Builders of small pick-and-place and dispensing cells need a belt-driven XY linear gantry that arrives complete with its motors and only has to be bolted down and wired to their cabinet. Today they align separate axes themselves and lose days doing it. The gantry carries a tool over a flat field. The tool points down. The gantry runs indoors, in a guarded cell.

The maker is a specialist in linear axes who machines and assembles aluminium and sells through dealers. Dealers want few kinds of spares, and belts that can be changed without taking the gantry off its frame. Two fitters build each unit with hand tools. The deburring drum takes pieces up to 300 mm long.

| Need | Target or limit |
|---|---|
| Volume | 100 a year |
| Payload | 12 kg |
| Field between limit switches | at least 450 x 450 mm |
| Speed | 2 m/s on each axis |
| Duty | 400 mm moves at 10 m/s², one a second, two shifts |
| Repeatability | ±0.2 mm |
| Emergency stop from 2 m/s | within 100 mm |
| Mains failure at 2 m/s | no metal-to-metal impact at the ends |
| Static rating, downward | 2,760 N at the tool face; 7,260 N on each side's carriage |
| Overall size, with motors and sockets | 1,450 wide x 1,200 long x 480 mm high |
| Mass | at most 60 kg |
| Supply | 230 V AC; motors 1,500 W together |
| Machine frame | 8 mm slot nuts, two rows 50 mm apart under each side |
| Customer's tool plate | 6 mm slot nuts, two rows 60 mm apart |
| Cost to make | at most €5,000 |

# The design

**What the moves demand**

A 400 mm move at 10 m/s² just reaches 2 m/s and lasts 0.4 s. I estimate the bridge at 22.6 kg and the tool carriage at 1.9 kg. With the payload, the long axis X moves 36.5 kg, and the motor's rotor adds the effect of about 4 kg. X therefore needs 40 × 10 = 400 N, or 400 × √0.4 = 253 N averaged over each second, plus friction. The cross axis Y moves about 18 kg and needs 180 N.

**Three modules from one kit**

Two base modules carry a third as the bridge. All three share one 80 x 80.8 mm hollow section in 6063, with the guide and belt inside. Sharing the end block, carriage section, pulley and guide serves both the cost aim and the dealers' stock.

The bridge could stand upright with its carriage on top, but the tool would then need a bracket around the beam to reach down. I lay it on its side, so the tool face looks forward.

The base profiles are 850 mm long and the bridge profile 835 mm. Each carriage group takes 210 mm over its strikers and the two buffers take 70 mm, which leaves 570 and 555 mm of travel. The base centres are 928.2 mm apart, so the bridge's ends are flush with the outer sides.

**Driving both sides of X with one motor**

Pulling on one side only would put 365 N × 0.464 m = 169 Nm of racking into the guides. A second X motor would cure that, and three 400 W motors would stay within 1,500 W. But a third motor, gearbox and amplifier add cost. One motor drives the right module, and a shaft carries the rotation to the left.

With the tool at the left end, about two thirds of the 34.4 Nm peak passes through the shaft. A 20 x 3 mm steel tube then sees 23 Nm / 1,194 mm³ = 19 MPa, and its 16 mm journals 29 MPa before the keyway's notch effect. The tube twists about 1.1°, so the left belt lags 0.6 mm at peak torque and recovers at standstill. The slender tube also bends over small misalignments, which saves flexible couplings. Its welded journals are keyed and clamped in split hubs, so it lifts out sideways.

**Motor, gearbox and belt**

A 40-tooth pulley of 5 mm pitch moves the belt 200 mm a turn. Coupled directly, the motor would face 36.5 × 0.0318² = 0.037 kg m², some 240 times a typical rotor. A bought 5:1 planetary gearbox cuts that to about 10 times, and 3,000 rpm then gives exactly 2 m/s.

The 750 W servo gives 2.39 × 5 × 0.96 / 0.0318 = 360 N continuously and 1,080 N at peak. A 400 W motor of 1.27 Nm would give only 192 N, too little for X. Y could live with it, but one motor type means one spare and one drive flange.

The belts are HTD 5M, 30 mm wide, polyurethane with steel cords. They are tensioned to 1,100 N, above the peak drive force, so no span goes slack in braking.

**Pulley bearings between four long screws**

Four M5 x 100 screws hold each end block to its profile and pass close to the bearings. A 30 x 47 x 9 bearing leaves 2.4 mm to the upper holes; a 55 mm ring would cut into them. The belt pulls 2,200 N on two bearings. At a rating of about 7.3 kN, (7.3/1.1)³ gives some 290 million turns, or 40,000 hours at two turns a second.

**Guide and rail seat**

Each module has one size 20 rail and two runner blocks 124 mm apart. Each block on the base therefore takes half of 7,260 N. The rail lies against one flank of a milled groove, which is the lower flank in the bridge, so the payload presses it home.

The 2,760 N rating acts 73.3 mm in front of the rail's seat and rolls the rail with 202 Nm. Over the 10 mm half-width of the rail that is 20 kN of lift. I estimate 36 kN of preload in the screws that share it, and about 170 MPa in the S235 nut strip. This joint has the least certain margin.

**Joining bridge and base**

A bridge end block covers the whole width of each base carriage, so there is no profile to screw to directly above it. A 20 mm T-shaped plate in 6061 reaches 127 mm inward from the carriage's edge and takes six M5 screws into the bridge's slots. Eight M6 screws and two dowels hold it to the carriage.

**Stopping at the ends**

At 2 m/s X carries ½ × 40 × 2² = 80 J and Y 36 J. Peak braking stops X in 80 J / 1,080 N = 74 mm. Each limit switch opens 25 mm before the buffer, so at full speed the buffer takes what braking has left.

Polyurethane buffers stand on steel bars in the end blocks. I estimate 14 mm of compression at 40 J, with 20 mm free before metal meets. With the tool at one end of the bridge, the nearer X buffer takes about 50 J and some 16 mm.

**Cables**

The X motor is fixed, and its cables end at a socket plate behind its end block. The Y motor's cables, two limit-switch lines and an earth wire share one energy chain of 50 mm bend radius outside the left module. Dividers keep the motor cable away from the signals.

The chain's trough is 300 mm long, which is what the deburring drum takes. At the buffer, 12 mm of the lower run overhangs it. The right module's earth lead is clipped to the frame by the installer.

**How the pieces are made**

At 100 gantries a year the profiles, end blocks and carriages start as extrusions, and milling is kept to seats, pockets and holes. Pulley shafts are turned from C45, plates are milled from 6061, and brackets are laser-cut from 3 mm steel and bent where needed. Rails, bearings, gearboxes, motors, chain and sensors are bought.

**Assembly and belt changes**

1. Screw down the rail and run on the finished carriage.
2. Hold the end blocks 100 mm off, thread the belt and clamp its tails in the open.
3. Slide in the tensioners, bolt the blocks home and tension.
4. Set down the bases, lay in the connecting shaft, and add the bridge, drives and cables.

A belt is changed by steps 2 and 3 with the profile still on its frame. The connecting shaft is lifted out first for a base belt, and for the bridge belt the energy chain's bracket is unscrewed and the limit-switch lines are unclipped from the drive. The clamp screws must be M3 x 8. An M3 x 10 would end level with the tensioner's shoulder, 0.5 mm from the profile's lip, and could score it.

**Check against the brief**

- Volume: suited to 100 a year; no piece needs a mould.
- Payload, 12 kg: met by drive force; guide life to be tested.
- Field: met, 520 x 505 mm between switches.
- Speed: met, 2 m/s.
- Duty: met by the motors on calculation, 253 N plus friction against 360 N on X; guide life over two shifts must still be worked out.
- Repeatability: to be tested. Gearbox play and shaft twist are the risks.
- Emergency stop: missed as modelled, and to be tested once changed. Braking takes 74 mm, which leaves 13 ms for the cabinet to react. A safety relay alone can take 20 ms, or 40 mm, which makes 114 mm against 100 mm. The emergency-stop button therefore needs a further contact wired straight to both amplifiers' quick-stop inputs, with the relay cutting their torque only once the axes stand.
- Mains failure: to be tested, as the buffer's stiffness is an estimate.
- Static ratings: to be tested, the bridge's nut strip first.
- Size: met, 1,310 x 1,082 x 432 mm.
- Mass: met by estimate, 50 to 55 kg against 60 kg; weighing the first gantry will confirm it.
- Supply: met, two 750 W motors at 230 V.
- Frame and tool slots: met, 50 and 60 mm apart.
- Drum: met; the longest tumbled piece is 300 mm.
- Two fitters with hand tools: open. Bearings, covers and dowels are press fits, so a trial build has to show that a hand press is enough.
- Belt change and few spares: met by the loose-block method and the shared kit.
- Cost: not costed; parts and labour must be added up against €5,000 before release. The shared sections, single X motor and bought gearboxes serve it.

Belts, connecting shaft and one unused shaft stub turn in the open, so the gantry depends on the cell's guard. Motor overload protection sits in the customer's cabinet.

The direct stop contact belongs in the customer's cabinet too, but it isn't in the model yet: the notes on supplies must still lay it down. I won't release the gantry until the stopping distance has been measured with it.

design.py (build123d, millimetres) builds the pieces and their assembly, and ends with product, the parts list, where each made piece names the folder of its shop programs. Its other words: bodies: what moves as one, the first standing still; joins: how the copies of a body hold; joints: a tree, each at 0 in the pose drawn; flexible: thin and springy; stops: copies that meet at the end of a range; couples: gears, screws, belts and cables; order: each copy with the way it comes from, and how far; show: about six seconds of the product at work; stands: false if it is held, hung or bolted down; mounted: what a wall, door or bench holds; carries: the load of its use; yearly: how many are made in a year; spec: the ratings, loads, sizes and flows of such a product; drives: what moves each axis; tools: tool points with their payload; unit: two parts of one bought reducer or screw; harnesses: wires and cables with their ends, holds and runs, cut to length. Part 1 of 3:

FILE: design.py
"""Belt-driven XY gantry: three 80 x 80 toothed-belt modules, two geared servos and a connecting shaft."""
import math

from build123d import *


# A module's sizes: x across it, y along it, z up from the profile's underside.
# Profile
PROFILE_W, PROFILE_H, BASE_L, BRIDGE_L = 80, 80.8, 850, 835
SIDE = PROFILE_W / 2
CROWN_W, EAVES_Z, BELT_SLOT = 56, 77.5, 25
SIDE_SLOT_Z = (16.5, 63.5)
SIDE_SLOT = (5.2, 1.7, 8.2, 3.2)  # mouth, lip, width and depth of the chamber
FOOT_SLOT, FOOT_SLOT_X = (8.2, 2, 17, 4.5), 25  # 8 mm slots for the machine frame
ROOM_W, ROOM_TOP_W, ROOM_FLOOR, ROOM_STEP, ROOM_ROOF = 51, 47, 27, 66, 79  # room for the guide
RAIL_Z, RAIL_SEAT_W, RAIL_SLOT = 29, 27, (6, 4.5, 12.6, 6.7)
BED_W, BED_H, BED_STOCK = 20.3, 2.5, 0.6  # milled groove that seats the rail
RETURN_W, RETURN_H, RETURN_Z = 34, 7, 12  # cavity for the belt's return run
VOID = [(20, 17), (32, 17), (32, 23.5), (37, 23.5), (37, 56.5), (28, 56.5), (28, 23.5), (20, 23.5)]
PORTS, PORT_TAP = [(-25.5, 11), (25.5, 11), (28, 72), (-28, 72)], 23
SLEEVE_D, SLEEVE_SEAT, SLEEVE_L, SLEEVE_DEPTH = 7, 6.98, 8, 4.2  # centring sleeves round two screws of each end block

# End block
BLOCK, BLOCK_R = 86.6, 4
AXIS_Z = BLOCK / 2
RIBS, RIB_PITCH, RIB_R, RIB_DEPTH = 10, 7.7, 2, 0.8
BLOCK_SINK, FLANGE_HOLES, FLANGE_TAP = 7.5, 64, 9.2
RECESS_D, RECESS_H = 75, 3
POCKET_W, POCKET_H, POCKET_DEPTH, POCKET_R = 41, 74, 78.5, 10.5
BEARING_BORE, BEARING_D, BEARING_W, BEARING_AT = 30, 47, 9, 25  # ball bearing 61906 to ISO 15
BLOCK_BORE = 47.01  # bearing seats 47 H7, in which the outer rings slide
BORE_CLIP_D, BORE_CLIP_T, BORE_GROOVE_W = 49.5, 1.75, 1.85  # DIN 472 for a 47 bore
BORE_CLIP_AT = BEARING_AT - BORE_GROOVE_W  # the circlip behind each bearing is the shoulder of its seat
COVER_D, COVER_BORE = 74.8, 30.4
COVER_SPIGOT_D, COVER_SPIGOT_H, COVER_ROOM_D, COVER_ROOM_H = 47.07, 2.8, 42, 2.2  # with room for the shaft's circlip
PRY_L, PRY_W, PRY_DEPTH, PRY_ANGLE = 10, 8, 6.5, 25  # two opposed notches let levers under each cover
LEAD_IN = 0.5
BAR_W, BAR_T, BAR_SCREWS, BAR_PLAY, BAR_TAP = 18, 8, 52, 0.4, 9.5  # buffer bar across the pocket
# A buffer stops 40 J in 14 of the 20 mm that are left between carriage and end block; at full speed X brings 80 J to two, and Y 36 J to one.
BUFFER_W, BUFFER_H, BUFFER_L, BUFFER_Z, BUFFER_SCREWS, BUFFER_TAP = 35, 16, 35, 57.7, 24, 5

# Belt and pulley, HTD 5M to ISO 13050
PITCH, TEETH, BELT_W, BELT_BACK, CORD = 5, 40, 30, 1.5, 0.57
PITCH_R = PITCH * TEETH / math.tau
TIP_R = PITCH_R - CORD
TOOTH_R, TOOTH_SINK, GROOVE_R, GROOVE_EDGE_R = 1.45, 0.6, 1.6, 0.45
FIRST_TOOTH = (BASE_L + BLOCK + PITCH / 2) % PITCH  # from the carriage's middle
TAIL_GAP = 4 * PITCH  # left out between a belt's two tails, so that the tensioners can use their whole travel
BELT_TEETH = {length: int((2 * (length + BLOCK) - TAIL_GAP) / PITCH) + TEETH for length in (BASE_L, BRIDGE_L)}
BELT_Z = AXIS_Z + TIP_R + BELT_BACK
DEG_PER_MM = 360 / (PITCH * TEETH)
PULLEY_W, PULLEY_HUB_W, PULLEY_HUB_D, PULLEY_BORE = 32, 39.8, 42, 30.04
RIM_D, RIM_BORE, RIM_T, RIM_SCREW_R, RIM_SCREWS, RIM_TAP = 66, 42.3, 1.5, 24.5, 3, 8  # pulley flanges
PULLEY_SCREWS, PULLEY_SCREW_L = (-6, 6), 10  # set screws on the key, which take out its play
SPACER_D, SPACER_BORE, SPACER_L = 34.5, 30.1, BEARING_AT - PULLEY_HUB_W / 2  # between pulley and inner ring

# Pulley shafts, measured from the pulley's middle
SEAT_D, SEAT_END, SHAFT_END_D = 30.01, BEARING_AT + BEARING_W, 29.8  # bearing seats 30 k6
CLIP_D, CLIP_T, CLIP_GROOVE_W = 28.6, 1.5, 1.6  # DIN 471 for a 30 shaft
PULLEY_KEY = (8, 7, 25, 4, 3.3)  # DIN 6885 A: width, height, length, depth in shaft and hub
STUB_KEY = (6, 6, 20, 3.5, 2.8)  # DIN 6885 A
STUB_D, COLLAR_END, STUB_END, STUB_KEY_AT = 19, SIDE + 1.5, SIDE + 31.5, SIDE + 19
HOLLOW_D = 19
HUB_END, HUB_ROOT = SIDE + 14, SIDE + 0.5
SOCKET_D, CAP_L, CAP_GAP, CAP_SEAT, CAP_SCREWS, CAP_HOLE, CAP_TAP = 16, 13, 0.5, 5.5, 22, 4.3, 14  # each hub is split, and its cap clamps a journal
CAP_AT = HUB_END - CAP_L / 2
JOURNAL_KEY, JOURNAL_KEY_AT = (5, 5, 12, 3, 2.3), 7.5  # DIN 6885 A
LINE_D, LINE_L, JOURNAL_D, JOURNAL_L = 20, 845, 15.98, 19
LINE_WALL, SEAM_AT, TENON_D, TENON_L, VENT_D = 3, 30, 13.8, 10, 4  # the shaft is a tube, with a journal welded into each end
TUBE_L = LINE_L - 2 * SEAM_AT

# Guide, size 20 to ISO 12090-1
RAIL_W, RAIL_H, RAIL_L, RAIL_PITCH, RAIL_SCREWS, RAIL_HOLE, RAIL_SINK = 20, 18, 820, 60, 14, 6, 8.5
BED_X = (RAIL_W - BED_W) / 2  # the rail lies against its groove's +x flank, the lower one in the bridge; the other stands clear
STRIP_W, STRIP_T = 12, 6
RUNNER_W, RUNNER_H, RUNNER_L, RUNNER_PITCH, RUNNER_HOLES = 44, 30, 74, 124, (32, 36)
RUNNER_GAP, RUNNER_PORT = RUNNER_PITCH - RUNNER_L, 6
RUNNER_SCREWS = [(i * RUNNER_HOLES[0] / 2, (j * RUNNER_PITCH + k * RUNNER_HOLES[1]) / 2) for j in (-1, 1) for k in (-1, 1) for i in (-1, 1)]

# Web between the runner blocks and the carriage
WEB_Z = RAIL_Z + RUNNER_H
WEB_W, WEB_L, NECK_W, NECK_L = 44, 200, 22, 148
DATUM_T, DATUM_H, DATUM_TOP = 2.5, 4, 64.5  # edge against which both runner blocks lie
STRIKER_H, STRIKER_T, STRIKER_Z, STRIKER_SCREWS, STRIKER_SCREW_Z, STRIKER_TAP = 20, 5, 58.3, 29, 63.5, 8.5  # meets the buffer, and shields the wiper
LEDGE_Z, SHOULDER_Z, NECK_Z = 68.4, 78.5, 86
TUNNEL_W, TUNNEL_FLOOR, TUNNEL_ROOF, TUNNEL_MOUTH = 31, 71.8, 76.3, 14
FOOT_SEAT_Z, NECK_SEAT_Z = 63.2, 82.6
NECK_SCREW_Y, NECK_TAP = (-19.5, -6.5, 6.5, 19.5), 12.1
DOWEL_Y, DOWEL_D, DOWEL_SEAT, DOWEL_L, DOWEL_DEPTH = (-45, 45), 5, 4.98, 14, 7
MAGNET_D, MAGNET_L, MAGNET_HOLE, MAGNET_Z = 6, 10, 6.1, SIDE_SLOT_Z[1]
MAGNET_Y = range(-20, 21, 8)  # like poles outward: 11 mT at a limit sensor, and over its 3 mT for 60 mm of travel

# Carriage
CARRIAGE_L, CARRIAGE_TOP, CARRIAGE_EDGE_Z, CARRIAGE_Z, CARRIAGE_KEEL_W = 240, 102.3, 90.3, 81.8, 44
TOOL_SLOT, TOOL_SLOT_X = (6.4, 2.3, 12, 4.5), 30
INSERT_D, INSERT_L, INSERT_TAP = 10, 10, 12.5  # solid key-locking insert M6, in M10 x 1.25 to ISO 261
INSERT_ACROSS, INSERT_ALONG = 32, (45, 117)
INSERTS = [(i * INSERT_ACROSS / 2, j * along / 2) for along in INSERT_ALONG for j in (-1, 1) for i in (-1, 1)]
DOWEL_SLOT_W, DOWEL_SLOT_L, DOWEL_ROOM = 5.04, 7, DOWEL_DEPTH + LEAD_IN  # the second dowel of each pair stands in a slot
KEEL_GROOVE_W, END_POCKET_Y, END_POCKET_Z, END_POCKET_R = 22.1, 75, 96.1, 4.5
NIPPLE_Z, NIPPLE_SPOT_D, NIPPLE_SPOT_H, NIPPLE_TAP, GREASE_WAY = 92, 8, 2.5, 6.5, 29.5
FLAG_X, FLAG_TAP = 17, 8  # thread for a switch flag in each end
PIPE_D, PIPE_WALL, PIPE_R, PIPE_HOLE, PIPE_EDGE = 2, 0.4, 3, 2.05, 0.2  # grease pipe round the belt's edge
PIPE = [(-9.3, 90), (-9.3, 77.45), (-19.5, 77.45), (-19.5, 53.5), (-2.5, 53.5)]
NOTCH_W, NOTCH_X = 8, -10  # the pipe's way through the web
TEE_D, TEE_L, TEE_BORE = 10, 33, 6.5
UNION_THREAD, UNION_FLATS, UNION_HEX, UNION_L, UNION_D, UNION_BORE = 5, 8, 3, 15.5, 6.4, 2
UNION_RELIEF_D, UNION_RELIEF_W, SEAL_D, SEAL_W, SEAL_AT = 4.6, 1.6, 4.1, 2, 13

# Belt tensioner
TENSIONER_L, TENSIONER_TOP = 35, 96
TENSION_X, TENSION_Z, TENSION_SINK_D, TENSION_SINK, TENSION_TAP = 5.5, 90.5, 7.5, 4.5, 16
CLAMP_W, CLAMP_Z, CLAMP_JOINT_Z, CLAMP_TOP, CHANNEL_W = 45, 68.5, 72, 74.55, 30.5
CLAMP_SCREWS, CLAMP_GROOVE_R = (37, 22), 1.5
BELT_SQUEEZE = 0.2  # by which the belt's back is pinched once the clamp seats on the tensioner
CHANNEL_H = BELT_Z - BELT_SQUEEZE - CLAMP_JOINT_Z
TENSIONER_Y = (CARRIAGE_L - TENSIONER_L) / 2
BLOCK_OFF = 100  # how far an end block is drawn off to fit the belt
CLAMP_GROOVES = [y for k in range(CARRIAGE_L // PITCH) if abs(y := FIRST_TOOTH + k * PITCH - TENSIONER_Y) < TENSIONER_L / 2 + CLAMP_GROOVE_R]

# Adapter plate
ADAPTER_L, ADAPTER_T, ADAPTER_R, TONGUE_END, TONGUE_ROOT_R = 196, 20, 5, 167, 6
ADAPTER_HALF = [(TONGUE_END, SIDE, ADAPTER_R), (SIDE, SIDE, TONGUE_ROOT_R), (SIDE, ADAPTER_L / 2, ADAPTER_R), (-SIDE, ADAPTER_L / 2, ADAPTER_R)]
ADAPTER_CORNERS = ADAPTER_HALF + [(x, -y, r) for x, y, r in ADAPTER_HALF[::-1]]
INNER_SCREWS, INNER_SINK = (INSERT_ACROSS, INSERT_ALONG[1]), 8.5
OUTER_SCREWS, OUTER_SINK = (2 * TOOL_SLOT_X, 160), 10.3
TONGUE_SCREWS, TONGUE_SINK = [(x, z - SIDE) for x in (62, 107, 152) for z in SIDE_SLOT_Z], 8.4
PLATE_DOWELS = [(-17.5, -85), (17.5, 85)]  # into the carriage
TONGUE_DOWELS, TONGUE_DOWEL_DEPTH = [(x, SIDE_SLOT_Z[1] - SIDE) for x in (84.5, 129.5)], 10  # into the bridge's side slot
RELIEF_D, RELIEF_H, RELIEF_X = 42, 2, AXIS_Z - SIDE  # under the end of the upright pulley shaft

# Drive flange, gearbox and servo: 80 frame, spigot 70, holes on a 90 circle, shaft 19 to IEC 60072
HOUSING_L, HOUSING_FOOT, HOUSING_T, HOUSING_R, HOUSING_NECK, HOUSING_BLEND = 90, 85, 14, 5, 60, 2
PILOT_D, PILOT_H = 74.95, 2.8
RATIO, GEAR_SPIGOT_D, GEAR_PCD, GEAR_SEAT, GEAR_TAP = 5, 40, 52, 8, 8  # planetary gearbox of the 60 frame
OUTPUT_AT, GEARS_AT, INPUT_AT = 6.5, (34, 47), 69  # its two clamp hubs and its gear stage, from the end block
GRIP_D, GRIP_L, GRIP_SCREW_X, GRIP_SEAT = 36, 8, -13.3, 4
ACCESS_D, ACCESS_X, ACCESS_DEPTH = 9, -15.8, 32  # the key's way to a hub's screw
MOTOR_W, MOTOR_L, MOTOR_FLANGE_T, MOTOR_PCD = 80, 140, 8, 90
MOTOR_NOTCH, MOTOR_NOTCHES_AT, MOTOR_CAP_AT, MOTOR_CAP_W = (9, 10, 5), (108, 136), 104, 77.5
MOTOR_FLUTE = [(40, 21.5), (36.5, 25), (30.5, 25), (25, 30.5), (25, 36.5), (21.5, 40)]
SPIGOT_D, SPIGOT_H, SPIGOT_ROOM, MOTOR_SHAFT_L, MOTOR_KEY_AT = 70, 3, 3.5, 40, 27.5
POWER_PLUG, POWER_PLUG_AT = (27, 21, 14), 72.5
ENCODER_PLUG, ENCODER_PLUG_AT, PLUG_SCREWS = (14, 21, 8), 131, 16

# The gantry, and where its carriages stand
SPAN = BRIDGE_L + 2 * BLOCK - PROFILE_W
BRIDGE_AT, TOOL_AT = -50, -50
BRIDGE_Z = CARRIAGE_TOP + ADAPTER_T + SIDE
BASE_STROKE, BRIDGE_STROKE = (length - WEB_L - 2 * (STRIKER_T + BUFFER_L) for length in (BASE_L, BRIDGE_L))
LEFT_FACE = -SPAN / 2 - SIDE

# Energy chain, switches and sockets outside the left module
SHEET, BEND_R, SHEET_CORNER, WASHER_T = 3, 3, 3, 1
CHAIN_W, CHAIN_H, CHAIN_ROOM, CHAIN_DIVIDER, CHAIN_R, CHAIN_PITCH, CHAIN_LINKS = 38, 19, (30, 15), 2, 50, 20, 23
CHAIN_X, CHAIN_BEND_Y, CHAIN_UPPER = LEFT_FACE - 28.5, 146.5, 176.5
CHAIN_LANES = [side * (CHAIN_ROOM[0] + CHAIN_DIVIDER) / 4 for side in (1, -1)]  # motor and earth; encoder and sensors
CHAIN_END_L, CHAIN_END_T, CHAIN_END_SCREWS, CHAIN_GRIP_AT, LANE_D, BUNDLE_D = 24, 3, (5, 13), 21, 8.3, 11.8
TROUGH_W, TROUGH_L, TROUGH_WALLS, TROUGH_Y, TROUGH_Z, TROUGH_SCREW_Y = 55, 300, (23, 16), 152, 1, (-120, 0, 120)  # carries the lower run out to the rear limit switch
CHAIN_LOW = TROUGH_Z + SHEET + CHAIN_H / 2
CHAIN_HIGH = CHAIN_LOW + 2 * CHAIN_R
MOVING_END_Y, FIXED_END_Y = CHAIN_BEND_Y - CHAIN_UPPER, CHAIN_BEND_Y + CHAIN_UPPER + math.pi * CHAIN_R - CHAIN_LINKS * CHAIN_PITCH
CARRIER_GAP, CARRIER_W, CARRIER_TAB, CARRIER_L, CARRIER_H, CARRIER_STEP, CARRIER_RELIEF, CARRIER_DROP = 3, 36, 20, 60, 72, 8, 5, 19
CARRIER_SCREWS, CARRIER_STUD, CARRIER_TIE, TIE_HOLE = [(-52, -11), (-33, -11)], (-9, 24), (-46, 62), 4.5
TIE_HOLES = [(CARRIER_TIE[0] + side * 3, CARRIER_TIE[1] - side * 4) for side in (-1, 1)]
CARRIER_CORNERS = [(CARRIER_TAB, CARRIER_STEP, 1), (CARRIER_TAB + CARRIER_RELIEF, CARRIER_STEP, 1)]
CARRIER_CORNERS += [(y, z, SHEET_CORNER) for y, z in ((CARRIER_TAB + CARRIER_RELIEF, -CARRIER_DROP), (CARRIER_L, -CARRIER_DROP), (CARRIER_L, CARRIER_H), (0, CARRIER_H))]
CARRIER_Z = CHAIN_HIGH + CHAIN_H / 2
CARRIER_HOLES, CARRIER_TAP = [(y + MOVING_END_Y - BRIDGE_AT, z + CARRIER_Z - CARRIAGE_TOP) for y, z in CARRIER_SCREWS], 13
PANEL_W, PANEL_H, PANEL_LEG, PANEL_Y = 72, 30, 38, -112
PANEL_SOCKETS, PANEL_STUD, PANEL_SCREWS, PANEL_HOLE = (33, 59), 14, (15, 31.5), 16.2
LUG_T, LOCK_T = 1, 0.8  # ring lug and serrated washer on an earth stud
PLATE = [(24, -41), (102, -41), (102, -11), (57, -11), (41, 39), (24, 39)]
PLATE_SOCKETS, PLATE_STUD = [(62, -26), (88, -26)], (48.5, -8)
SWITCH, BASE_SWITCH_AT, BRIDGE_SWITCH_AT = (24, 10, 6), 291, 283.5  # each opens 25 before the buffer, and stays open to the end block
BOX_L, BOX_W, BOX_Y, BOX_TOP, BOX_SCREWS, BOX_PORT_PITCH = 92, 20, -200, 5.5, 80, 17
BASE_CLIP_Y, BRIDGE_CLIP_X, CLIP_EYE = (200, 62, -76, -128), (170, 50, -70, -190, -310, -400), 4
PAD, PAD_EYE = (13, 13, 1), 5
POWER_D, ENCODER_D, SENSOR_D = 6.2, 5, 3.5  # cables for energy chains

THREAD_PITCH = {2: 0.4, 3: 0.5, 4: 0.7, 5: 0.8, 6: 1, INSERT_D: 1.25, 16: 1.5}
CLEARANCE = {3: 3.4, 4: 4.5, 5: 5.5, 6: 6.6}
COUNTERBORE = {4: 7.5, 5: 9.5, 6: 11}
SLOT_NUTS = {6: (11.4, 4, 5.9, 2), 5: (7.8, 2.8, 4.7, 1.4), 3: (7.8, 2.8, 4.7, 0.6)}  # width and height of foot and neck
COUNTERSINK = 6.8  # for M3 to ISO 10642
UP, DOWN = (Align.CENTER, Align.CENTER, Align.MIN), (Align.CENTER, Align.CENTER, Align.MAX)


# ---------------------------------------------------------------- features
class Outline(BaseSketchObject):
    """A polygon of corners (x, y) or (x, y, radius); radius rounds those that name none."""

    def __init__(self, corners, radius=0, mode=Mode.ADD):
        points, edges, ends = [Vector(c[0], c[1]) for c in corners], [], []
        for k, (p, corner) in enumerate(zip(points, corners)):
            r = corner[2] if len(corner) > 2 else radius
            a, b = (points[k - 1] - p).normalized(), (points[(k + 1) % len(points)] - p).normalized()
            half = math.acos(a.dot(b)) / 2
            ends.append((p + a * (r / math.tan(half)), p + b * (r / math.tan(half))))
            if r:
                edges.append(Edge.make_three_point_arc(ends[k][0], p + (a + b).normalized() * (r / math.sin(half) - r), ends[k][1]))
        edges += [Edge.make_line(ends[k - 1][1], ends[k][0]) for k in range(len(ends))]
        face = Face(Wire.combine(edges)[0])
        super().__init__(face if face.normal_at().Z > 0 else -face, mode=mode)


class Turned(BasePartObject):
    """A contour of (diameter, z) revolved about z."""

    def __init__(self, contour, mode=Mode.ADD):
        super().__init__(Solid.revolve(Face(Wire.make_polygon([(d / 2, 0, z) for d, z in contour])), 360, Axis.Z), mode=mode)


def drill_point(d):
    return d / 2 / math.tan(math.radians(59))


def core(d):
    return round(d - THREAD_PITCH[d], 1)


def core_depth(d, depth):
    return depth + 1.6 * THREAD_PITCH[d]


def drilled(d, depth):
    Turned([(0, 0), (d, 0), (d, -depth), (0, -depth - drill_point(d))], mode=Mode.SUBTRACT)


def sunk(d, depth):
    Cylinder(d / 2, depth, align=DOWN, mode=Mode.SUBTRACT)


def tapped(d, depth):
    sunk(d, depth)
    drilled(core(d), core_depth(d, depth))


def reamed(d, depth):
    sunk(d, depth)
    drilled(round(d - 0.2, 1), depth + 1)


def counterbored(d, sink, depth):
    sunk(CLEARANCE[d], depth)
    sunk(COUNTERBORE[d], sink)


def countersunk(depth):
    d = CLEARANCE[3]
    Turned([(0, 0), (COUNTERSINK, 0), (d, (d - COUNTERSINK) / 2), (d, -depth), (0, -depth)], mode=Mode.SUBTRACT)


def keyseat(key, d, z):
    """A closed keyway on the +x side of a shaft along z."""
    plane = Plane((d / 2 - key[3], 0, z), x_dir=(0, 0, 1), z_dir=(1, 0, 0))
    with BuildSketch(plane) as slot:
        SlotOverall(key[2], key[0])
    extrude(slot.sketch, key[1], mode=Mode.SUBTRACT)


def facing(at, way, across=None):
    """A place whose z points along way."""
    return Plane(at, x_dir=across, z_dir=way).location


def grid(w, h):
    return [(-w / 2, -h / 2), (w / 2, -h / 2), (w / 2, h / 2), (-w / 2, h / 2)]


def t_slot(mouth, lip, width, depth):
    """A T-slot's corners as (across, into the metal)."""
    half = [(mouth / 2, 0), (mouth / 2, lip), (width / 2, lip), (width / 2, lip + depth)]
    return [(-a, b) for a, b in half] + half[::-1]


def both_sides(half):
    return half + [(-c[0], *c[1:]) for c in half[::-1]]


X, Y, Z = Vector(1, 0, 0), Vector(0, 1, 0), Vector(0, 0, 1)
RIM_HOLES = [(RIM_SCREW_R * math.cos(a), RIM_SCREW_R * math.sin(a)) for a in ((k + 0.5) * math.tau / RIM_SCREWS for k in range(RIM_SCREWS))]
MOTOR_HOLES = grid(MOTOR_PCD / math.sqrt(2), MOTOR_PCD / math.sqrt(2))
FOOT_HOLES = grid(FLANGE_HOLES, FLANGE_HOLES)
QUARTERS = ((1, 0), (0, 1), (-1, 0), (0, -1))
GEAR_HOLES = [(c * GEAR_PCD / 2, s * GEAR_PCD / 2) for c, s in QUARTERS]


# ---------------------------------------------------------------- profile and guide
def profile_section():
    half = [(FOOT_SLOT_X + a, b) for a, b in t_slot(*FOOT_SLOT)] + [(SIDE, 0, 2)]
    half += [(SIDE - b, z + a) for z in SIDE_SLOT_Z for a, b in t_slot(*SIDE_SLOT)]
    half += [(SIDE, EAVES_Z, 1.5), (CROWN_W / 2, PROFILE_H, 3), (BELT_SLOT / 2, PROFILE_H), (BELT_SLOT / 2, ROOM_ROOF)]
    half += [(ROOM_TOP_W / 2, ROOM_ROOF, 1), (ROOM_TOP_W / 2, ROOM_STEP + 2), (ROOM_W / 2, ROOM_STEP), (ROOM_W / 2, ROOM_FLOOR, 2)]
    half += [(RAIL_SEAT_W / 2, ROOM_FLOOR), (RAIL_SEAT_W / 2, RAIL_Z + BED_H), (BED_W / 2 + LEAD_IN, RAIL_Z + BED_H)]
    half += [(BED_W / 2 - BED_STOCK, RAIL_Z + z) for z in (BED_H - LEAD_IN - BED_STOCK, BED_STOCK)]
    half += [(RAIL_SLOT[0] / 2, RAIL_Z + BED_STOCK)] + [(-a, RAIL_Z - b) for a, b in t_slot(*RAIL_SLOT)[1:4]]
    with BuildSketch() as section:
        Outline(both_sides(half), 0.4)
        with Locations((0, RETURN_Z)):
            RectangleRounded(RETURN_W, RETURN_H, 1, mode=Mode.SUBTRACT)
        for side in (-1, 1):
            Outline([(side * x, z) for x, z in VOID], 1.5, mode=Mode.SUBTRACT)
        with Locations(*PORTS):
            Circle(core(5) / 2, mode=Mode.SUBTRACT)
    return section.sketch


def profile(length):
    with BuildPart() as part:
        extrude(Plane.XZ.offset(-length / 2) * profile_section(), length)
        with Locations(*[facing((x, end * length / 2, z), Y * end) for x, z in PORTS for end in (-1, 1)]):
            sunk(5, PORT_TAP)
        with Locations(*[facing((end * x, end * length / 2, z), Y * end) for x, z in PORTS[::2] for end in (-1, 1)]):
            drilled(SLEEVE_D, SLEEVE_DEPTH + 1)
        with Locations((BED_X, 0, RAIL_Z)):
            Box(BED_W, length, BED_H, align=UP, mode=Mode.SUBTRACT)
    return part.part


def make_base_profile():
    return profile(BASE_L)


def make_bridge_profile():
    return profile(BRIDGE_L)


def make_rail_strip():
    with BuildPart() as part:
        Box(STRIP_W, RAIL_L, STRIP_T, align=DOWN)
        with GridLocations(0, RAIL_PITCH, 1, RAIL_SCREWS):
            sunk(5, STRIP_T)
    return part.part


def rail_corners(play=0):
    w = RAIL_W / 2 + play
    return both_sides([(w, 0), (w, 6), (w - 3, 9), (w - 3, 11), (w, 14), (w, RAIL_H - 2), (w - 2, RAIL_H + play)])


def make_rail():
    with BuildPart() as part:
        with BuildSketch(Plane.XZ):
            Outline(rail_corners())
        extrude(amount=RAIL_L / 2, both=True)
        chamfer(part.faces().filter_by(Axis.Y).edges(), LEAD_IN)
        with Locations((0, 0, RAIL_H)), GridLocations(0, RAIL_PITCH, 1, RAIL_SCREWS):
            sunk(RAIL_HOLE, RAIL_H)
            sunk(COUNTERBORE[5], RAIL_SINK)
    return part.part


def make_runner_block():
    """Steel body between two ball returns with wipers; the origin is on the rail's seat. The plug in its unused grease port is not drawn"""
    with BuildPart() as part:
        with Locations((0, 0, 4)):
            Box(RUNNER_W, 51, RUNNER_H - 4, align=UP)
            Box(RUNNER_W - 1, RUNNER_L, RUNNER_H - 4.5, align=UP)
        with BuildSketch(Plane.XZ):
            Outline(rail_corners(0.03))
        extrude(amount=RUNNER_L, both=True, mode=Mode.SUBTRACT)
        with Locations((0, 0, RUNNER_H)), GridLocations(*RUNNER_HOLES, 2, 2):
            sunk(5, 6.5)
        with Locations(*[facing((0, end * RUNNER_L / 2, PIPE[-1][1] - RAIL_Z), Y * end) for end in (-1, 1)]):
            sunk(6, RUNNER_PORT)
    return part.part


# ---------------------------------------------------------------- end block
def block_section():
    with BuildSketch() as section:
        Outline([(y, z, BLOCK_R if y > 0 else 0.5) for y, z in grid(BLOCK, BLOCK)])
        with PolarLocations(AXIS_Z + RIB_R - RIB_DEPTH, 3, -90, 270), GridLocations(0, RIB_PITCH, 1, RIBS):
            Circle(RIB_R, mode=Mode.SUBTRACT)
    return section.sketch


def make_end_block():
    """The pulley turns about x; the face toward -y lies on the profile."""
    floor = SIDE - RECESS_H
    with BuildPart() as part:
        extrude(Plane.YZ.offset(-SIDE) * block_section(), PROFILE_W)
        with BuildSketch(Plane.XZ.offset(AXIS_Z)):
            RectangleRounded(POCKET_W, POCKET_H, POCKET_R)
        extrude(amount=-POCKET_DEPTH, mode=Mode.SUBTRACT)
        with BuildSketch(Plane.XZ.offset(AXIS_Z)), Locations((0, BUFFER_Z - AXIS_Z)):
            SlotCenterToCenter(BAR_SCREWS, BAR_W + BAR_PLAY)
        extrude(amount=-BAR_T, mode=Mode.SUBTRACT)
        seat = [(BLOCK_BORE, BORE_CLIP_AT), (BORE_CLIP_D, BORE_CLIP_AT), (BORE_CLIP_D, BORE_CLIP_AT + BORE_GROOVE_W), (BLOCK_BORE, BORE_CLIP_AT + BORE_GROOVE_W),
                (BLOCK_BORE, floor - LEAD_IN), (BLOCK_BORE + 2 * LEAD_IN, floor), (RECESS_D, floor), (RECESS_D, SIDE), (0, SIDE)]
        with Locations(facing((0, 0, 0), X)):
            Turned([(d, -z) for d, z in seat[::-1]] + seat, mode=Mode.SUBTRACT)
        with Locations(*[facing((x, AXIS_Z, z - AXIS_Z), Y) for x, z in PORTS]):
            counterbored(5, BLOCK_SINK, BLOCK)
        with Locations(*[facing((side * SIDE, y, z), X * side) for y, z in FOOT_HOLES for side in (-1, 1)]):
            tapped(5, FLANGE_TAP)
        with Locations(*[facing((side * BAR_SCREWS / 2, BAR_T - AXIS_Z, BUFFER_Z - AXIS_Z), -Y) for side in (-1, 1)]):
            tapped(3, BAR_TAP)
        with Locations(*[facing((x, -AXIS_Z, z - AXIS_Z), -Y) for x, z in PORTS[::2]]):
            reamed(SLEEVE_SEAT, SLEEVE_DEPTH)
        with BuildSketch(Plane.YZ.offset(-SIDE), Plane.YZ.offset(SIDE - PRY_DEPTH)), PolarLocations(RECESS_D / 2, 2, PRY_ANGLE):
            SlotOverall(PRY_L, PRY_W)
        extrude(amount=PRY_DEPTH, mode=Mode.SUBTRACT)
    return part.part


def make_bearing_cover():
    top = RECESS_H + COVER_SPIGOT_H
    with BuildPart() as part:
        Cylinder(COVER_D / 2, RECESS_H, align=UP)
        Cylinder(COVER_SPIGOT_D / 2, top, align=UP)
        chamfer(part.edges().sort_by(Axis.Z)[-1], LEAD_IN)
        Hole(COVER_BORE / 2)
        with Locations((0, 0, top)):
            sunk(COVER_ROOM_D, COVER_ROOM_H)
    return part.part


def make_bearing_spacer():
    with BuildPart() as part:
        Cylinder(SPACER_D / 2, SPACER_L, align=UP)
        Hole(SPACER_BORE / 2)
        chamfer(part.edges(Select.LAST).filter_by(GeomType.CIRCLE), LEAD_IN)
    return part.part


def pulley_section():
    with BuildSketch() as section:
        Circle(TIP_R)
        with PolarLocations(TIP_R - TOOTH_SINK, TEETH):
            SlotCenterPoint((2, 0), (0, 0), 2 * GROOVE_R, mode=Mode.SUBTRACT)
        fillet([v for v in section.vertices() if math.hypot(v.X, v.Y) > TIP_R - 0.01], GROOVE_EDGE_R)
    return section.sketch


def make_pulley():
    # cut from toothed aluminium bar, as the hob makes no round HTD groove
    with BuildPart() as part:
        extrude(Plane.XY.offset(-PULLEY_W / 2) * pulley_section(), PULLEY_W)
        Cylinder(PULLEY_HUB_D / 2, PULLEY_HUB_W)
        Hole(PULLEY_BORE / 2)
        chamfer(part.edges(Select.LAST).filter_by(GeomType.CIRCLE), LEAD_IN)
        Box(BEARING_BORE / 2 + PULLEY_KEY[4], PULLEY_KEY[0], PULLEY_HUB_W, align=(Align.MIN, Align.CENTER, Align.CENTER), mode=Mode.SUBTRACT)
        with Locations(*[facing((x, y, end * PULLEY_W / 2), Z * end) for x, y in RIM_HOLES for end in (-1, 1)]):
            tapped(3, RIM_TAP)
        with Locations(*[facing((TIP_R, 0, z), X) for z in PULLEY_SCREWS]):
            sunk(5, TIP_R)
    return part.part


def make_pulley_flange():
    with BuildPart() as part:
        with BuildSketch():
            Circle(RIM_D / 2)
            Circle(RIM_BORE / 2, mode=Mode.SUBTRACT)
            with Locations(*RIM_HOLES):
                Circle(CLEARANCE[3] / 2, mode=Mode.SUBTRACT)
        extrude(amount=RIM_T)
    return part.part


def shaft_half(end, stub=False):
    """A pulley shaft's contour from its bearing seat out to one end."""
    contour = [(SEAT_D, SEAT_END), (SHAFT_END_D, SEAT_END + 1)]
    if stub:
        contour += [(SHAFT_END_D, COLLAR_END - LEAD_IN), (SHAFT_END_D - 2 * LEAD_IN, COLLAR_END), (STUB_D + 2 * LEAD_IN, COLLAR_END), (STUB_D, COLLAR_END + LEAD_IN)]
    d = contour[-1][0]
    return contour + [(d, end - LEAD_IN), (d - 2 * LEAD_IN, end)]


def hub_place(side):
    """The middle of a split hub whose cap lies on that side of y: x toward its keyway, z toward the pulley."""
    return facing((0, 0, -CAP_AT), Z, Y * -side)


def pulley_shaft(stub=False, hub=0, hollow=False):
    """stub: a drive stub toward +z; hub: a half shell for the connecting shaft toward -z, open to that side of y."""
    top, bottom = STUB_END if stub else SIDE, HUB_END if hub else SIDE
    with BuildPart() as part:
        Turned([(0, -bottom)] + [(d, -z) for d, z in shaft_half(bottom)[::-1]] + shaft_half(top, stub) + [(0, top)])
        with Locations((0, 0, SEAT_END), (0, 0, -SEAT_END - CLIP_GROOVE_W)):
            Turned([(CLIP_D, 0), (BEARING_D, 0), (BEARING_D, CLIP_GROOVE_W), (CLIP_D, CLIP_GROOVE_W)], mode=Mode.SUBTRACT)
        keyseat(PULLEY_KEY, BEARING_BORE, 0)
        if stub:
            keyseat(STUB_KEY, STUB_D, STUB_KEY_AT)
        if hollow:
            Hole(HOLLOW_D / 2)
            chamfer(part.edges(Select.LAST).filter_by(GeomType.CIRCLE), 2 * LEAD_IN)
        if hub:
            with Locations(facing((0, 0, -HUB_END), -Z, Y * hub)):
                sunk(SOCKET_D, HUB_END - HUB_ROOT)
                Box(BEARING_D, BEARING_D, HUB_END - HUB_ROOT, align=(Align.MIN, Align.CENTER, Align.MAX), mode=Mode.SUBTRACT)
            with BuildSketch(Plane((0, 0, -HUB_END), x_dir=Z, z_dir=Y * -hub)):
                SlotOverall(2 * CAP_L, JOURNAL_KEY[0])
            extrude(amount=SOCKET_D / 2 + JOURNAL_KEY[4], mode=Mode.SUBTRACT)
            with Locations(*[facing((side * CAP_SCREWS / 2, 0, -CAP_AT), Y * hub) for side in (-1, 1)]):
                sunk(4, CAP_TAP)
    return part.part


def make_idler_shaft():
    return pulley_shaft()


def make_hollow_shaft():
    return pulley_shaft(hollow=True)


def make_stub_shaft():
    return pulley_shaft(stub=True)


def make_drive_shaft():
    return pulley_shaft(stub=True, hub=-1)


def make_follower_shaft():
    return pulley_shaft(hub=1)


def make_hub_cap():
    """Lies on the -x side of the journal, with its outer end toward -z."""
    with BuildPart() as part:
        Cylinder(SHAFT_END_D / 2, CAP_L)
        chamfer(part.edges().sort_by(Axis.Z)[0], LEAD_IN)
        Hole(SOCKET_D / 2)
        split(bisect_by=Plane.YZ.offset(-CAP_GAP), keep=Keep.BOTTOM)
        with Locations(*[facing((-SHAFT_END_D / 2, side * CAP_SCREWS / 2, 0), -X) for side in (-1, 1)]):
            sunk(CAP_HOLE, SHAFT_END_D / 2)
            sunk(COUNTERBORE[4], SHAFT_END_D / 2 - CAP_SEAT)
    return part.part


def journal():
    """A journal's contour from its end inward."""
    return [(JOURNAL_D - 2 * LEAD_IN, 0), (JOURNAL_D, -LEAD_IN), (JOURNAL_D, 1 - JOURNAL_L), (LINE_D, -1 - JOURNAL_L), (LINE_D, -SEAM_AT)]


def make_shaft_journal():
    """Its outer end is z = 0."""
    end = -SEAM_AT - TENON_L
    with BuildPart() as part:
        Turned([(0, 0), *journal(), (TENON_D, -SEAM_AT), (TENON_D, end + LEAD_IN), (TENON_D - 2 * LEAD_IN, end), (0, end)])
        Hole(VENT_D / 2)
        keyseat(JOURNAL_KEY, SOCKET_D, -JOURNAL_KEY_AT)
    return part.part


def make_connecting_shaft():
    """Slender enough to bend over the modules' misalignment: 0.5 mm gives 9 MPa."""
    with BuildPart() as part:
        Cylinder(LINE_D / 2, TUBE_L)
        Hole(LINE_D / 2 - LINE_WALL)
    return part.part


def make_buffer_bar():
    with BuildPart() as part:
        with BuildSketch():
            SlotCenterToCenter(BAR_SCREWS, BAR_W)
        extrude(amount=BAR_T)
        for face, screws in ((Pos(0, 0, BAR_T), BAR_SCREWS), (facing((0, 0, 0), -Z, X), BUFFER_SCREWS)):
            with Locations(face), GridLocations(screws, 0, 2, 1):
                countersunk(BAR_T)
    return part.part


def make_buffer():
    with BuildPart() as part:
        Box(BUFFER_W, BUFFER_H, BUFFER_L, align=UP)
        fillet(part.edges().filter_by(Axis.Z), 2)
        with Locations(facing((0, 0, 0), -Z, X)), GridLocations(BUFFER_SCREWS, 0, 2, 1):
            sunk(3, BUFFER_TAP)
    return part.part


def make_bearing_inner_ring():
    with BuildPart() as part:
        Cylinder(17.6, BEARING_W, align=UP)
        Hole(BEARING_BORE / 2)
    return part.part


def make_bearing_outer_ring():
    """With its balls and its two recessed seals."""
    with BuildPart() as part:
        Cylinder(BEARING_D / 2, BEARING_W, align=UP)
        chamfer(part.edges().filter_by(GeomType.CIRCLE), 0.3)
        Hole(17.65)
        with Locations(facing((0, 0, 0), -Z), facing((0, 0, BEARING_W), Z)):
            sunk(42.7, 0.5)
    return part.part


def circlip(outside, inside, thick, lug_at):
    with BuildPart() as part:
        with BuildSketch():
            Circle(outside / 2)
            Circle(inside / 2, mode=Mode.SUBTRACT)
            with Locations((lug_at, 0)):
                Rectangle(12, 4, mode=Mode.SUBTRACT)
                with GridLocations(0, 9, 1, 2):
                    Circle(2.2)
                    Circle(1, mode=Mode.SUBTRACT)
        extrude(amount=thick)
    return part.part


def make_shaft_circlip():
    return circlip(35, CLIP_D, CLIP_T, -17)


def make_bore_circlip():
    return circlip(BORE_CLIP_D, 42, BORE_CLIP_T, 20)


def key(sizes):
    with BuildPart() as part:
        with BuildSketch():
            SlotOverall(sizes[2], sizes[0])
        extrude(amount=sizes[1])
    return part.part


def belt(length, carriage):
    """An open length whose two tails end short of the carriage's middle; its back is drawn as a closed loop"""
    centres, r, wrap = length + BLOCK, TIP_R - TOOTH_SINK, PITCH * TEETH / 2

    def tooth(s):
        lap, s = divmod(s, centres + wrap)
        turn = max(s - centres, 0) / PITCH_R
        return Vector(min(s, centres) - centres / 2 + r * math.sin(turn), r * math.cos(turn)) * (-1) ** lap

    with BuildPart() as part:
        with BuildSketch(Plane.YZ.offset(-BELT_W / 2)):
            SlotCenterToCenter(centres, 2 * (TIP_R + BELT_BACK))
            SlotCenterToCenter(centres, 2 * TIP_R, mode=Mode.SUBTRACT)
            with Locations(*[tooth(centres / 2 + carriage + FIRST_TOOTH + TAIL_GAP / 2 + k * PITCH) for k in range(BELT_TEETH[length])]):
                Circle(TOOTH_R)
        extrude(amount=BELT_W)
    return part.part


# ---------------------------------------------------------------- carriage
def make_web():
    """Stands on the runner blocks, straddles the belt's tails and reaches through the profile's slot."""
    top, shoulder, roof = NECK_Z - WEB_Z, SHOULDER_Z - WEB_Z, TUNNEL_ROOF - WEB_Z
    with BuildPart() as part:
        Box(WEB_W, WEB_L, LEDGE_Z - WEB_Z, align=UP)
        Box(WEB_W, NECK_L, shoulder, align=UP)
        Box(NECK_W, NECK_L, top, align=UP)
        with Locations((-(RUNNER_W + DATUM_T) / 2, 0, -DATUM_H)):
            Box(DATUM_T, WEB_L, DATUM_TOP - WEB_Z + DATUM_H, align=UP)
        with BuildSketch(Plane.XZ):
            Outline(t_slot(TUNNEL_MOUTH, TUNNEL_FLOOR - WEB_Z, TUNNEL_W, TUNNEL_ROOF - TUNNEL_FLOOR))
        extrude(amount=WEB_L, both=True, mode=Mode.SUBTRACT)
        with BuildSketch():
            SlotCenterPoint((NOTCH_X - NECK_W, 0), (NOTCH_X, 0), NOTCH_W)
        extrude(amount=top, both=True, mode=Mode.SUBTRACT)
        with Locations(*[(x, y, shoulder) for x, y in RUNNER_SCREWS]):
            counterbored(5, SHOULDER_Z - FOOT_SEAT_Z, shoulder)
        with Locations(*[facing((0, y, roof), -Z) for y in NECK_SCREW_Y]):
            counterbored(6, NECK_SEAT_Z - TUNNEL_ROOF, top)
        with Locations(*[(0, y, top) for y in DOWEL_Y]):
            sunk(DOWEL_SEAT, top)
        with Locations(*[facing((WEB_W / 2, y, MAGNET_Z - WEB_Z), X) for y in MAGNET_Y]):
            drilled(MAGNET_HOLE, MAGNET_L)
        with Locations(*[facing((x, y, STRIKER_SCREW_Z - WEB_Z), Y * y) for x, y in grid(STRIKER_SCREWS, WEB_L)]):
            tapped(3, STRIKER_TAP)
    return part.part


def make_striker():
    """Lies on the web's end, with y up."""
    with BuildPart() as part:
        Box(WEB_W, STRIKER_H, STRIKER_T, align=UP)
        with Locations((0, STRIKER_SCREW_Z - STRIKER_Z, STRIKER_T)), GridLocations(STRIKER_SCREWS, 0, 2, 1):
            countersunk(STRIKER_T)
    return part.part


def carriage_section():
    half = [(CARRIAGE_KEEL_W / 2, CARRIAGE_Z - CARRIAGE_TOP, 2), (SIDE, CARRIAGE_EDGE_Z - CARRIAGE_TOP, 1.5), (SIDE, 0, 1.5)]
    with BuildSketch() as section:
        Outline(both_sides(half + [(TOOL_SLOT_X - a, -b) for a, b in t_slot(*TOOL_SLOT)]), 0.4)
    return section.sketch


def dowel_seats(hole, slot, out):
    """A reamed hole, and a slot that points at it and takes up the error in the dowels' distance."""
    with Locations(facing(hole, out)):
        reamed(DOWEL_D, DOWEL_ROOM)
    with BuildSketch(Plane(slot, x_dir=Vector(hole) - Vector(slot), z_dir=out)) as seat:
        SlotOverall(DOWEL_SLOT_L, DOWEL_SLOT_W)
    extrude(seat.sketch, -DOWEL_ROOM, mode=Mode.SUBTRACT)


def carriage(inserts):
    """The origin is the middle of the mounting face."""
    seat = NECK_Z - CARRIAGE_TOP
    with BuildPart() as part:
        extrude(Plane.XZ.offset(-CARRIAGE_L / 2) * carriage_section(), CARRIAGE_L)
        with Locations((0, 0, seat)):
            Box(KEEL_GROOVE_W, CARRIAGE_L, SIDE, align=DOWN, mode=Mode.SUBTRACT)
        with BuildSketch(Plane.XY.offset(END_POCKET_Z - CARRIAGE_TOP)), GridLocations(0, CARRIAGE_L, 1, 2):
            RectangleRounded(KEEL_GROOVE_W, CARRIAGE_L - 2 * END_POCKET_Y, END_POCKET_R)
        extrude(amount=-SIDE, mode=Mode.SUBTRACT)
        with Locations(*[facing((0, y, seat), -Z) for y in NECK_SCREW_Y]):
            tapped(6, NECK_TAP)
        dowel_seats(*[(0, y, seat) for y in DOWEL_Y], -Z)
        with Locations(*[facing((side * TENSION_X, end * END_POCKET_Y, TENSION_Z - CARRIAGE_TOP), Y * end) for side in (-1, 1) for end in (-1, 1)]):
            tapped(4, TENSION_TAP)
        with Locations(*[facing((end * FLAG_X, end * CARRIAGE_L / 2, NIPPLE_Z - CARRIAGE_TOP), Y * end) for end in (-1, 1)]):
            tapped(4, FLAG_TAP)
        with Locations(facing((-SIDE, 0, NIPPLE_Z - CARRIAGE_TOP), -X)):
            sunk(NIPPLE_SPOT_D, NIPPLE_SPOT_H)
            sunk(4, NIPPLE_SPOT_H + NIPPLE_TAP)
            drilled(core(4), NIPPLE_SPOT_H + GREASE_WAY)
        with Locations(facing((PIPE[0][0], 0, seat), -Z)):
            sunk(PIPE_HOLE, NIPPLE_Z - NECK_Z)
        if inserts:
            with Locations(*INSERTS):
                tapped(INSERT_D, INSERT_TAP)
            dowel_seats(*[(x, y, 0) for x, y in PLATE_DOWELS], Z)
    return part.part


def make_base_carriage():
    return carriage(inserts=True)


def make_tool_carriage():
    return carriage(inserts=False)


def make_tensioner():
    """Presses on the belt's back; the origin is on the joint with the belt clamp."""
    with BuildPart() as part:
        Box(CLAMP_W, TENSIONER_L, SHOULDER_Z - CLAMP_JOINT_Z, align=UP)
        Box(NECK_W, TENSIONER_L, TENSIONER_TOP - CLAMP_JOINT_Z, align=UP)
        Box(CHANNEL_W, TENSIONER_L, CHANNEL_H, align=UP, mode=Mode.SUBTRACT)
        with GridLocations(*CLAMP_SCREWS, 2, 2):
            Hole(3 / 2)
        with Locations(*[facing((side * TENSION_X, TENSIONER_L / 2, TENSION_Z - CLAMP_JOINT_Z), Y) for side in (-1, 1)]):
            sunk(CLEARANCE[4], TENSIONER_L)
            sunk(TENSION_SINK_D, TENSION_SINK)
    return part.part


def make_belt_clamp():
    """Its grooves take the belt's teeth; the origin is on the joint with the tensioner."""
    groove_z = AXIS_Z + TIP_R - TOOTH_SINK - CLAMP_JOINT_Z
    with BuildPart() as part:
        Box(CLAMP_W, TENSIONER_L, CLAMP_JOINT_Z - CLAMP_Z, align=DOWN)
        Box(BELT_W, TENSIONER_L, CLAMP_TOP - CLAMP_JOINT_Z, align=UP)
        with BuildSketch(Plane.YZ), Locations(*[(y, groove_z) for y in CLAMP_GROOVES]):
            SlotCenterPoint((0, 2), (0, 0), 2 * CLAMP_GROOVE_R)
        extrude(amount=CLAMP_W, both=True, mode=Mode.SUBTRACT)
        with Locations(*[facing((x, y, CLAMP_Z - CLAMP_JOINT_Z), -Z) for x, y in grid(*CLAMP_SCREWS)]):
            countersunk(CLAMP_JOINT_Z - CLAMP_Z)
    return part.part


def make_grease_pipe():
    """The origin is on the axis of the tee."""
    points = [(x, z - PIPE[-1][1]) for x, z in PIPE]
    with BuildPart() as part:
        with BuildLine(Plane.XZ):
            FilletPolyline(*points, radius=PIPE_R)
        with BuildSketch(Plane((points[0][0], 0, points[0][1]))):
            Circle(PIPE_D / 2)
            Circle(PIPE_D / 2 - PIPE_WALL, mode=Mode.SUBTRACT)
        sweep()
        chamfer([end.outer_wire().edge() for end in part.faces().filter_by(GeomType.PLANE)], PIPE_EDGE)
    return part.part


def make_grease_tee():
    """A union slides in each end, so the runner blocks' spacing has no bearing on the seals."""
    with BuildPart() as part:
        Cylinder(TEE_D / 2, TEE_L)
        Hole(TEE_BORE / 2)
        chamfer(part.edges(Select.LAST).filter_by(GeomType.CIRCLE), LEAD_IN)
        with Locations(facing((-TEE_D / 2, 0, 0), -X)):
            sunk(PIPE_HOLE, TEE_D / 2)
    return part.part


def make_grease_union():
    """Screwed into a runner block's port, whose face is z = 0; the O-ring on its spigot seals in the tee's bore."""
    with BuildPart() as part:
        with BuildSketch():
            RegularPolygon(UNION_FLATS / 2, 6, major_radius=False)
        extrude(amount=UNION_HEX)
        Cylinder(UNION_D / 2, UNION_L, align=UP)
        Cylinder(6 / 2, UNION_THREAD, align=DOWN)
        chamfer([part.edges().sort_by(Axis.Z)[end] for end in (0, -1)], LEAD_IN)
        for d, z, width in ((UNION_RELIEF_D, -UNION_RELIEF_W, UNION_RELIEF_W), (SEAL_D, SEAL_AT - SEAL_W / 2, SEAL_W)):
            Turned([(d, z), (TEE_D, z), (TEE_D, z + width), (d, z + width)], mode=Mode.SUBTRACT)
        Hole(UNION_BORE / 2)
    return part.part


def make_grease_nipple():
    with BuildPart() as part:
        with BuildSketch():
            RegularPolygon(2.5, 6, major_radius=False)
        extrude(amount=4.5)
        Cylinder(2, 5, align=DOWN)
        Turned([(0, 4.5), (4, 4.5), (1.2, 3), (1.2, -5), (0, -5)], mode=Mode.SUBTRACT)
    return part.part

def adapter(carrier):
    """Lies on a base carriage; its tongue reaches toward +x under the bridge."""
    with BuildPart() as part:
        with BuildSketch():
            Outline(ADAPTER_CORNERS)
        extrude(amount=ADAPTER_T)
        for screws, sink in ((INNER_SCREWS, INNER_SINK), (OUTER_SCREWS, OUTER_SINK)):
            with Locations((0, 0, ADAPTER_T)), GridLocations(*screws, 2, 2):
                counterbored(6, sink, ADAPTER_T)
        with Locations(*[facing((x, y, 0), -Z) for x, y in TONGUE_SCREWS]):
            counterbored(5, TONGUE_SINK, ADAPTER_T)
        with Locations(*[facing((x, y, 0), -Z) for x, y in PLATE_DOWELS]):
            reamed(DOWEL_SEAT, DOWEL_DEPTH)
        with Locations(*[(x, y, ADAPTER_T) for x, y in TONGUE_DOWELS]):
            reamed(DOWEL_SEAT, TONGUE_DOWEL_DEPTH)
        with Locations((RELIEF_X, 0, ADAPTER_T)):
            sunk(RELIEF_D, RELIEF_H)
        if carrier:
            with Locations(*[facing((-SIDE, y, z), -X) for y, z in CARRIER_HOLES]):
                tapped(5, CARRIER_TAP)
    return part.part


def make_left_adapter():
    return adapter(carrier=True)


def make_right_adapter():
    return adapter(carrier=False)


# ---------------------------------------------------------------- drive
def make_drive_flange():
    """Centres the gearbox on the end block, whose side is z = 0."""
    with BuildPart() as part:
        Cylinder(PILOT_D / 2, PILOT_H, align=DOWN)
        chamfer(part.edges().sort_by(Axis.Z)[0], LEAD_IN)
        with BuildSketch():
            RectangleRounded(HOUSING_FOOT, HOUSING_FOOT, HOUSING_R)
        extrude(amount=HOUSING_T)
        Hole(GEAR_SPIGOT_D / 2)
        chamfer(part.edges(Select.LAST).sort_by(Axis.Z)[-1], LEAD_IN)
        with Locations(*[(x, y, HOUSING_T) for x, y in FOOT_HOLES]):
            sunk(CLEARANCE[5], HOUSING_T)
        with Locations(*[facing((x, y, -PILOT_H), -Z) for x, y in GEAR_HOLES]):
            counterbored(5, PILOT_H + GEAR_SEAT, PILOT_H + HOUSING_T)
        with Locations(facing((ACCESS_X, -HOUSING_FOOT / 2, OUTPUT_AT), -Y)):
            drilled(ACCESS_D, ACCESS_DEPTH)
    return part.part


def make_gearbox_case():
    """With its motor adapter; z is measured from the end block's side."""
    nose, floor, (low, high), room = HOUSING_T - SPIGOT_H, HOUSING_L - SPIGOT_ROOM, GEARS_AT, INPUT_AT - GRIP_L
    with BuildPart() as part:
        with BuildSketch(Plane.XY.offset(HOUSING_L)):
            RectangleRounded(MOTOR_W, MOTOR_W, HOUSING_R)
        extrude(amount=-HOUSING_T)
        Turned([(0, nose), (GEAR_SPIGOT_D - 0.02, nose), (GEAR_SPIGOT_D - 0.02, HOUSING_T), (HOUSING_NECK + 2 * HOUSING_BLEND, HOUSING_T),
                (HOUSING_NECK, HOUSING_T + HOUSING_BLEND), (HOUSING_NECK, HOUSING_L), (0, HOUSING_L)])
        Turned([(0, nose), (30.1, nose), (30.1, low), (44.2, low), (44.2, high), (25.1, high), (25.1, room), (42, room), (42, floor),
                (SPIGOT_D, floor), (SPIGOT_D, HOUSING_L - LEAD_IN), (SPIGOT_D + 2 * LEAD_IN, HOUSING_L), (0, HOUSING_L)], mode=Mode.SUBTRACT)
        with Locations(*[facing((x, y, HOUSING_T), -Z) for x, y in GEAR_HOLES]):
            sunk(5, GEAR_TAP)
        with Locations(*[(x, y, HOUSING_L) for x, y in MOTOR_HOLES]):
            sunk(6, HOUSING_T)
        with Locations(facing((GRIP_SCREW_X, -HOUSING_NECK / 2, INPUT_AT), -Y)):
            sunk(ACCESS_D, HOUSING_NECK / 2)
    return part.part


def gearbox_shaft(contour, grip_at, bore):
    """A keyed hollow shaft of the gearbox, with a slit hub at grip_at; bore: from and to along z."""
    with BuildPart() as part:
        Turned(contour)
        with Locations((0, 0, grip_at)):
            Cylinder(GRIP_D / 2, GRIP_L)
            Box(GRIP_D, 1.5, 2 * GRIP_L, align=(Align.MAX, Align.CENTER, Align.CENTER), mode=Mode.SUBTRACT)
        with BuildSketch(Plane.XY.offset(bore[0])):
            Circle(STUB_D / 2 + 0.01)
            Rectangle(STUB_D / 2 + STUB_KEY[4], STUB_KEY[0], align=(Align.MIN, Align.CENTER))
        extrude(amount=bore[1] - bore[0], mode=Mode.SUBTRACT)
        with Locations(facing((GRIP_SCREW_X, -GRIP_D / 2, grip_at), -Y)):
            counterbored(4, GRIP_D / 2 - GRIP_SEAT, GRIP_D / 2)
            sunk(4, GRIP_D)
    return part.part


def make_gearbox_output():
    """The planet carrier, which takes the pulley shaft's stub."""
    low, high = GEARS_AT[0] + 0.1, GEARS_AT[1] - 0.1
    contour = [(0, OUTPUT_AT), (30, OUTPUT_AT), (30, low), (44, low), (44, high), (10.1, high), (10.1, low + 2), (0, low + 2)]
    return gearbox_shaft(contour, OUTPUT_AT, (0, STUB_END - SIDE + 1))


def make_gearbox_input():
    """The sun, which takes the motor's shaft."""
    low, high = GEARS_AT[0] + 2.2, GEARS_AT[1]
    contour = [(0, low), (10, low), (10, high), (25, high), (25, INPUT_AT), (0, INPUT_AT)]
    return gearbox_shaft(contour, INPUT_AT, (HOUSING_L - MOTOR_SHAFT_L - 0.5, HOUSING_L))


def plug_place(z):
    """On the motor's side, x toward the shaft."""
    return facing((MOTOR_W / 2, 0, z), X, -Z)


def make_servo_motor():
    """The flange's face is z = 0; the sockets are on the +x side. The encoder's cap tapers, and screw heads lie in its notches."""
    flutes = [(x * c - y * s, x * s + y * c) for c, s in QUARTERS for x, y in MOTOR_FLUTE]
    with BuildPart() as part:
        with BuildSketch():
            RectangleRounded(MOTOR_W, MOTOR_W, HOUSING_R)
        extrude(amount=MOTOR_FLANGE_T)
        with BuildSketch():
            Outline(flutes, 1.2)
        extrude(amount=MOTOR_CAP_AT)
        for z, width in ((MOTOR_CAP_AT, MOTOR_W), (MOTOR_L, MOTOR_CAP_W)):
            with BuildSketch(Plane.XY.offset(z)):
                Outline([(x * width / MOTOR_W, y * width / MOTOR_W) for x, y in flutes], 1.2)
        loft(ruled=True)
        with Locations(plug_place(ENCODER_PLUG_AT)):
            Box(*ENCODER_PLUG, align=DOWN)
        for side, z in zip((-1, 1), MOTOR_NOTCHES_AT):
            with PolarLocations(MOTOR_W / 2, 4), Locations((0, side * MOTOR_FLUTE[1][1], z)):
                Box(*MOTOR_NOTCH, mode=Mode.SUBTRACT)
                with Locations((-MOTOR_NOTCH[0] / 2, -side * 2.5, -MOTOR_NOTCH[2] / 2)):
                    Cylinder(2, 2.5, align=UP)
        Cylinder(SPIGOT_D / 2 - 0.02, SPIGOT_H, align=DOWN)
        with Locations(*[(x, y, MOTOR_FLANGE_T) for x, y in MOTOR_HOLES]):
            sunk(CLEARANCE[6], MOTOR_FLANGE_T)
        Turned([(0, -SPIGOT_H), (20.1, -SPIGOT_H), (20.1, 19.9), (41, 19.9), (41, 90.1), (15.1, 90.1), (15.1, 121), (0, 121)], mode=Mode.SUBTRACT)
        with Locations(plug_place(POWER_PLUG_AT), plug_place(ENCODER_PLUG_AT)):
            Box(10.2, 10.2, 4.2, align=DOWN, mode=Mode.SUBTRACT)
            with GridLocations(0, PLUG_SCREWS, 1, 2):
                sunk(2, 5)
    return part.part


def make_servo_rotor():
    with BuildPart() as part:
        Turned([(0, -MOTOR_SHAFT_L), (STUB_D - 1, -MOTOR_SHAFT_L), (STUB_D, 0.5 - MOTOR_SHAFT_L), (STUB_D, -SPIGOT_H), (20, -SPIGOT_H), (20, 20), (40, 20), (40, 90), (15, 90), (15, 120), (0, 120)])
        keyseat(STUB_KEY, STUB_D, -MOTOR_KEY_AT)
    return part.part


def plug(size):
    with BuildPart() as part:
        Box(*size, align=UP)
        fillet(part.edges().filter_by(Axis.Z), 1)
        Box(10, 10, 4, align=DOWN)
        with Locations((0, 0, size[2])), GridLocations(0, PLUG_SCREWS, 1, 2):
            sunk(2.2, size[2])
            sunk(4, size[2] - 6)
    return part.part


# ---------------------------------------------------------------- cable way
def bent_corner(height, width):
    """Section of a sheet that lies along +x from the origin and has a leg up at x = 0."""
    return [(width, SHEET), (SHEET, SHEET, BEND_R), (SHEET, height), (0, height), (0, 0, BEND_R + SHEET), (width, 0)]


def make_chain_trough():
    """x runs outward from the profile's side."""
    inner, outer = TROUGH_WALLS
    with BuildPart() as part:
        with BuildSketch(Plane.XZ):
            Outline(bent_corner(inner, TROUGH_W / 2))
            Outline([(TROUGH_W - c[0], *c[1:]) for c in bent_corner(outer, TROUGH_W / 2)])
        extrude(amount=TROUGH_L / 2, both=True)
        with Locations(*[facing((SHEET, y, SIDE_SLOT_Z[0] - TROUGH_Z), X) for y in TROUGH_SCREW_Y]):
            sunk(CLEARANCE[5], SHEET)
        with Locations(*[(LEFT_FACE - CHAIN_X, TROUGH_Y - FIXED_END_Y + y, SHEET) for y in CHAIN_END_SCREWS]):
            sunk(3, SHEET)
    return part.part


def carrier_leg():
    """The chain carrier's upright, with its holes for screws, earth stud and cable tie."""
    with BuildSketch() as leg:
        Outline([(0, BEND_R + SHEET), (CARRIER_TAB, BEND_R + SHEET), *CARRIER_CORNERS])
        with Locations(*[(-y, z) for y, z in CARRIER_SCREWS]):
            Circle(CLEARANCE[5] / 2, mode=Mode.SUBTRACT)
        with Locations((-CARRIER_STUD[0], CARRIER_STUD[1])):
            Circle(4 / 2, mode=Mode.SUBTRACT)
        with Locations(*[(-y, z) for y, z in TIE_HOLES]):
            Circle(TIE_HOLE / 2, mode=Mode.SUBTRACT)
    return leg.sketch
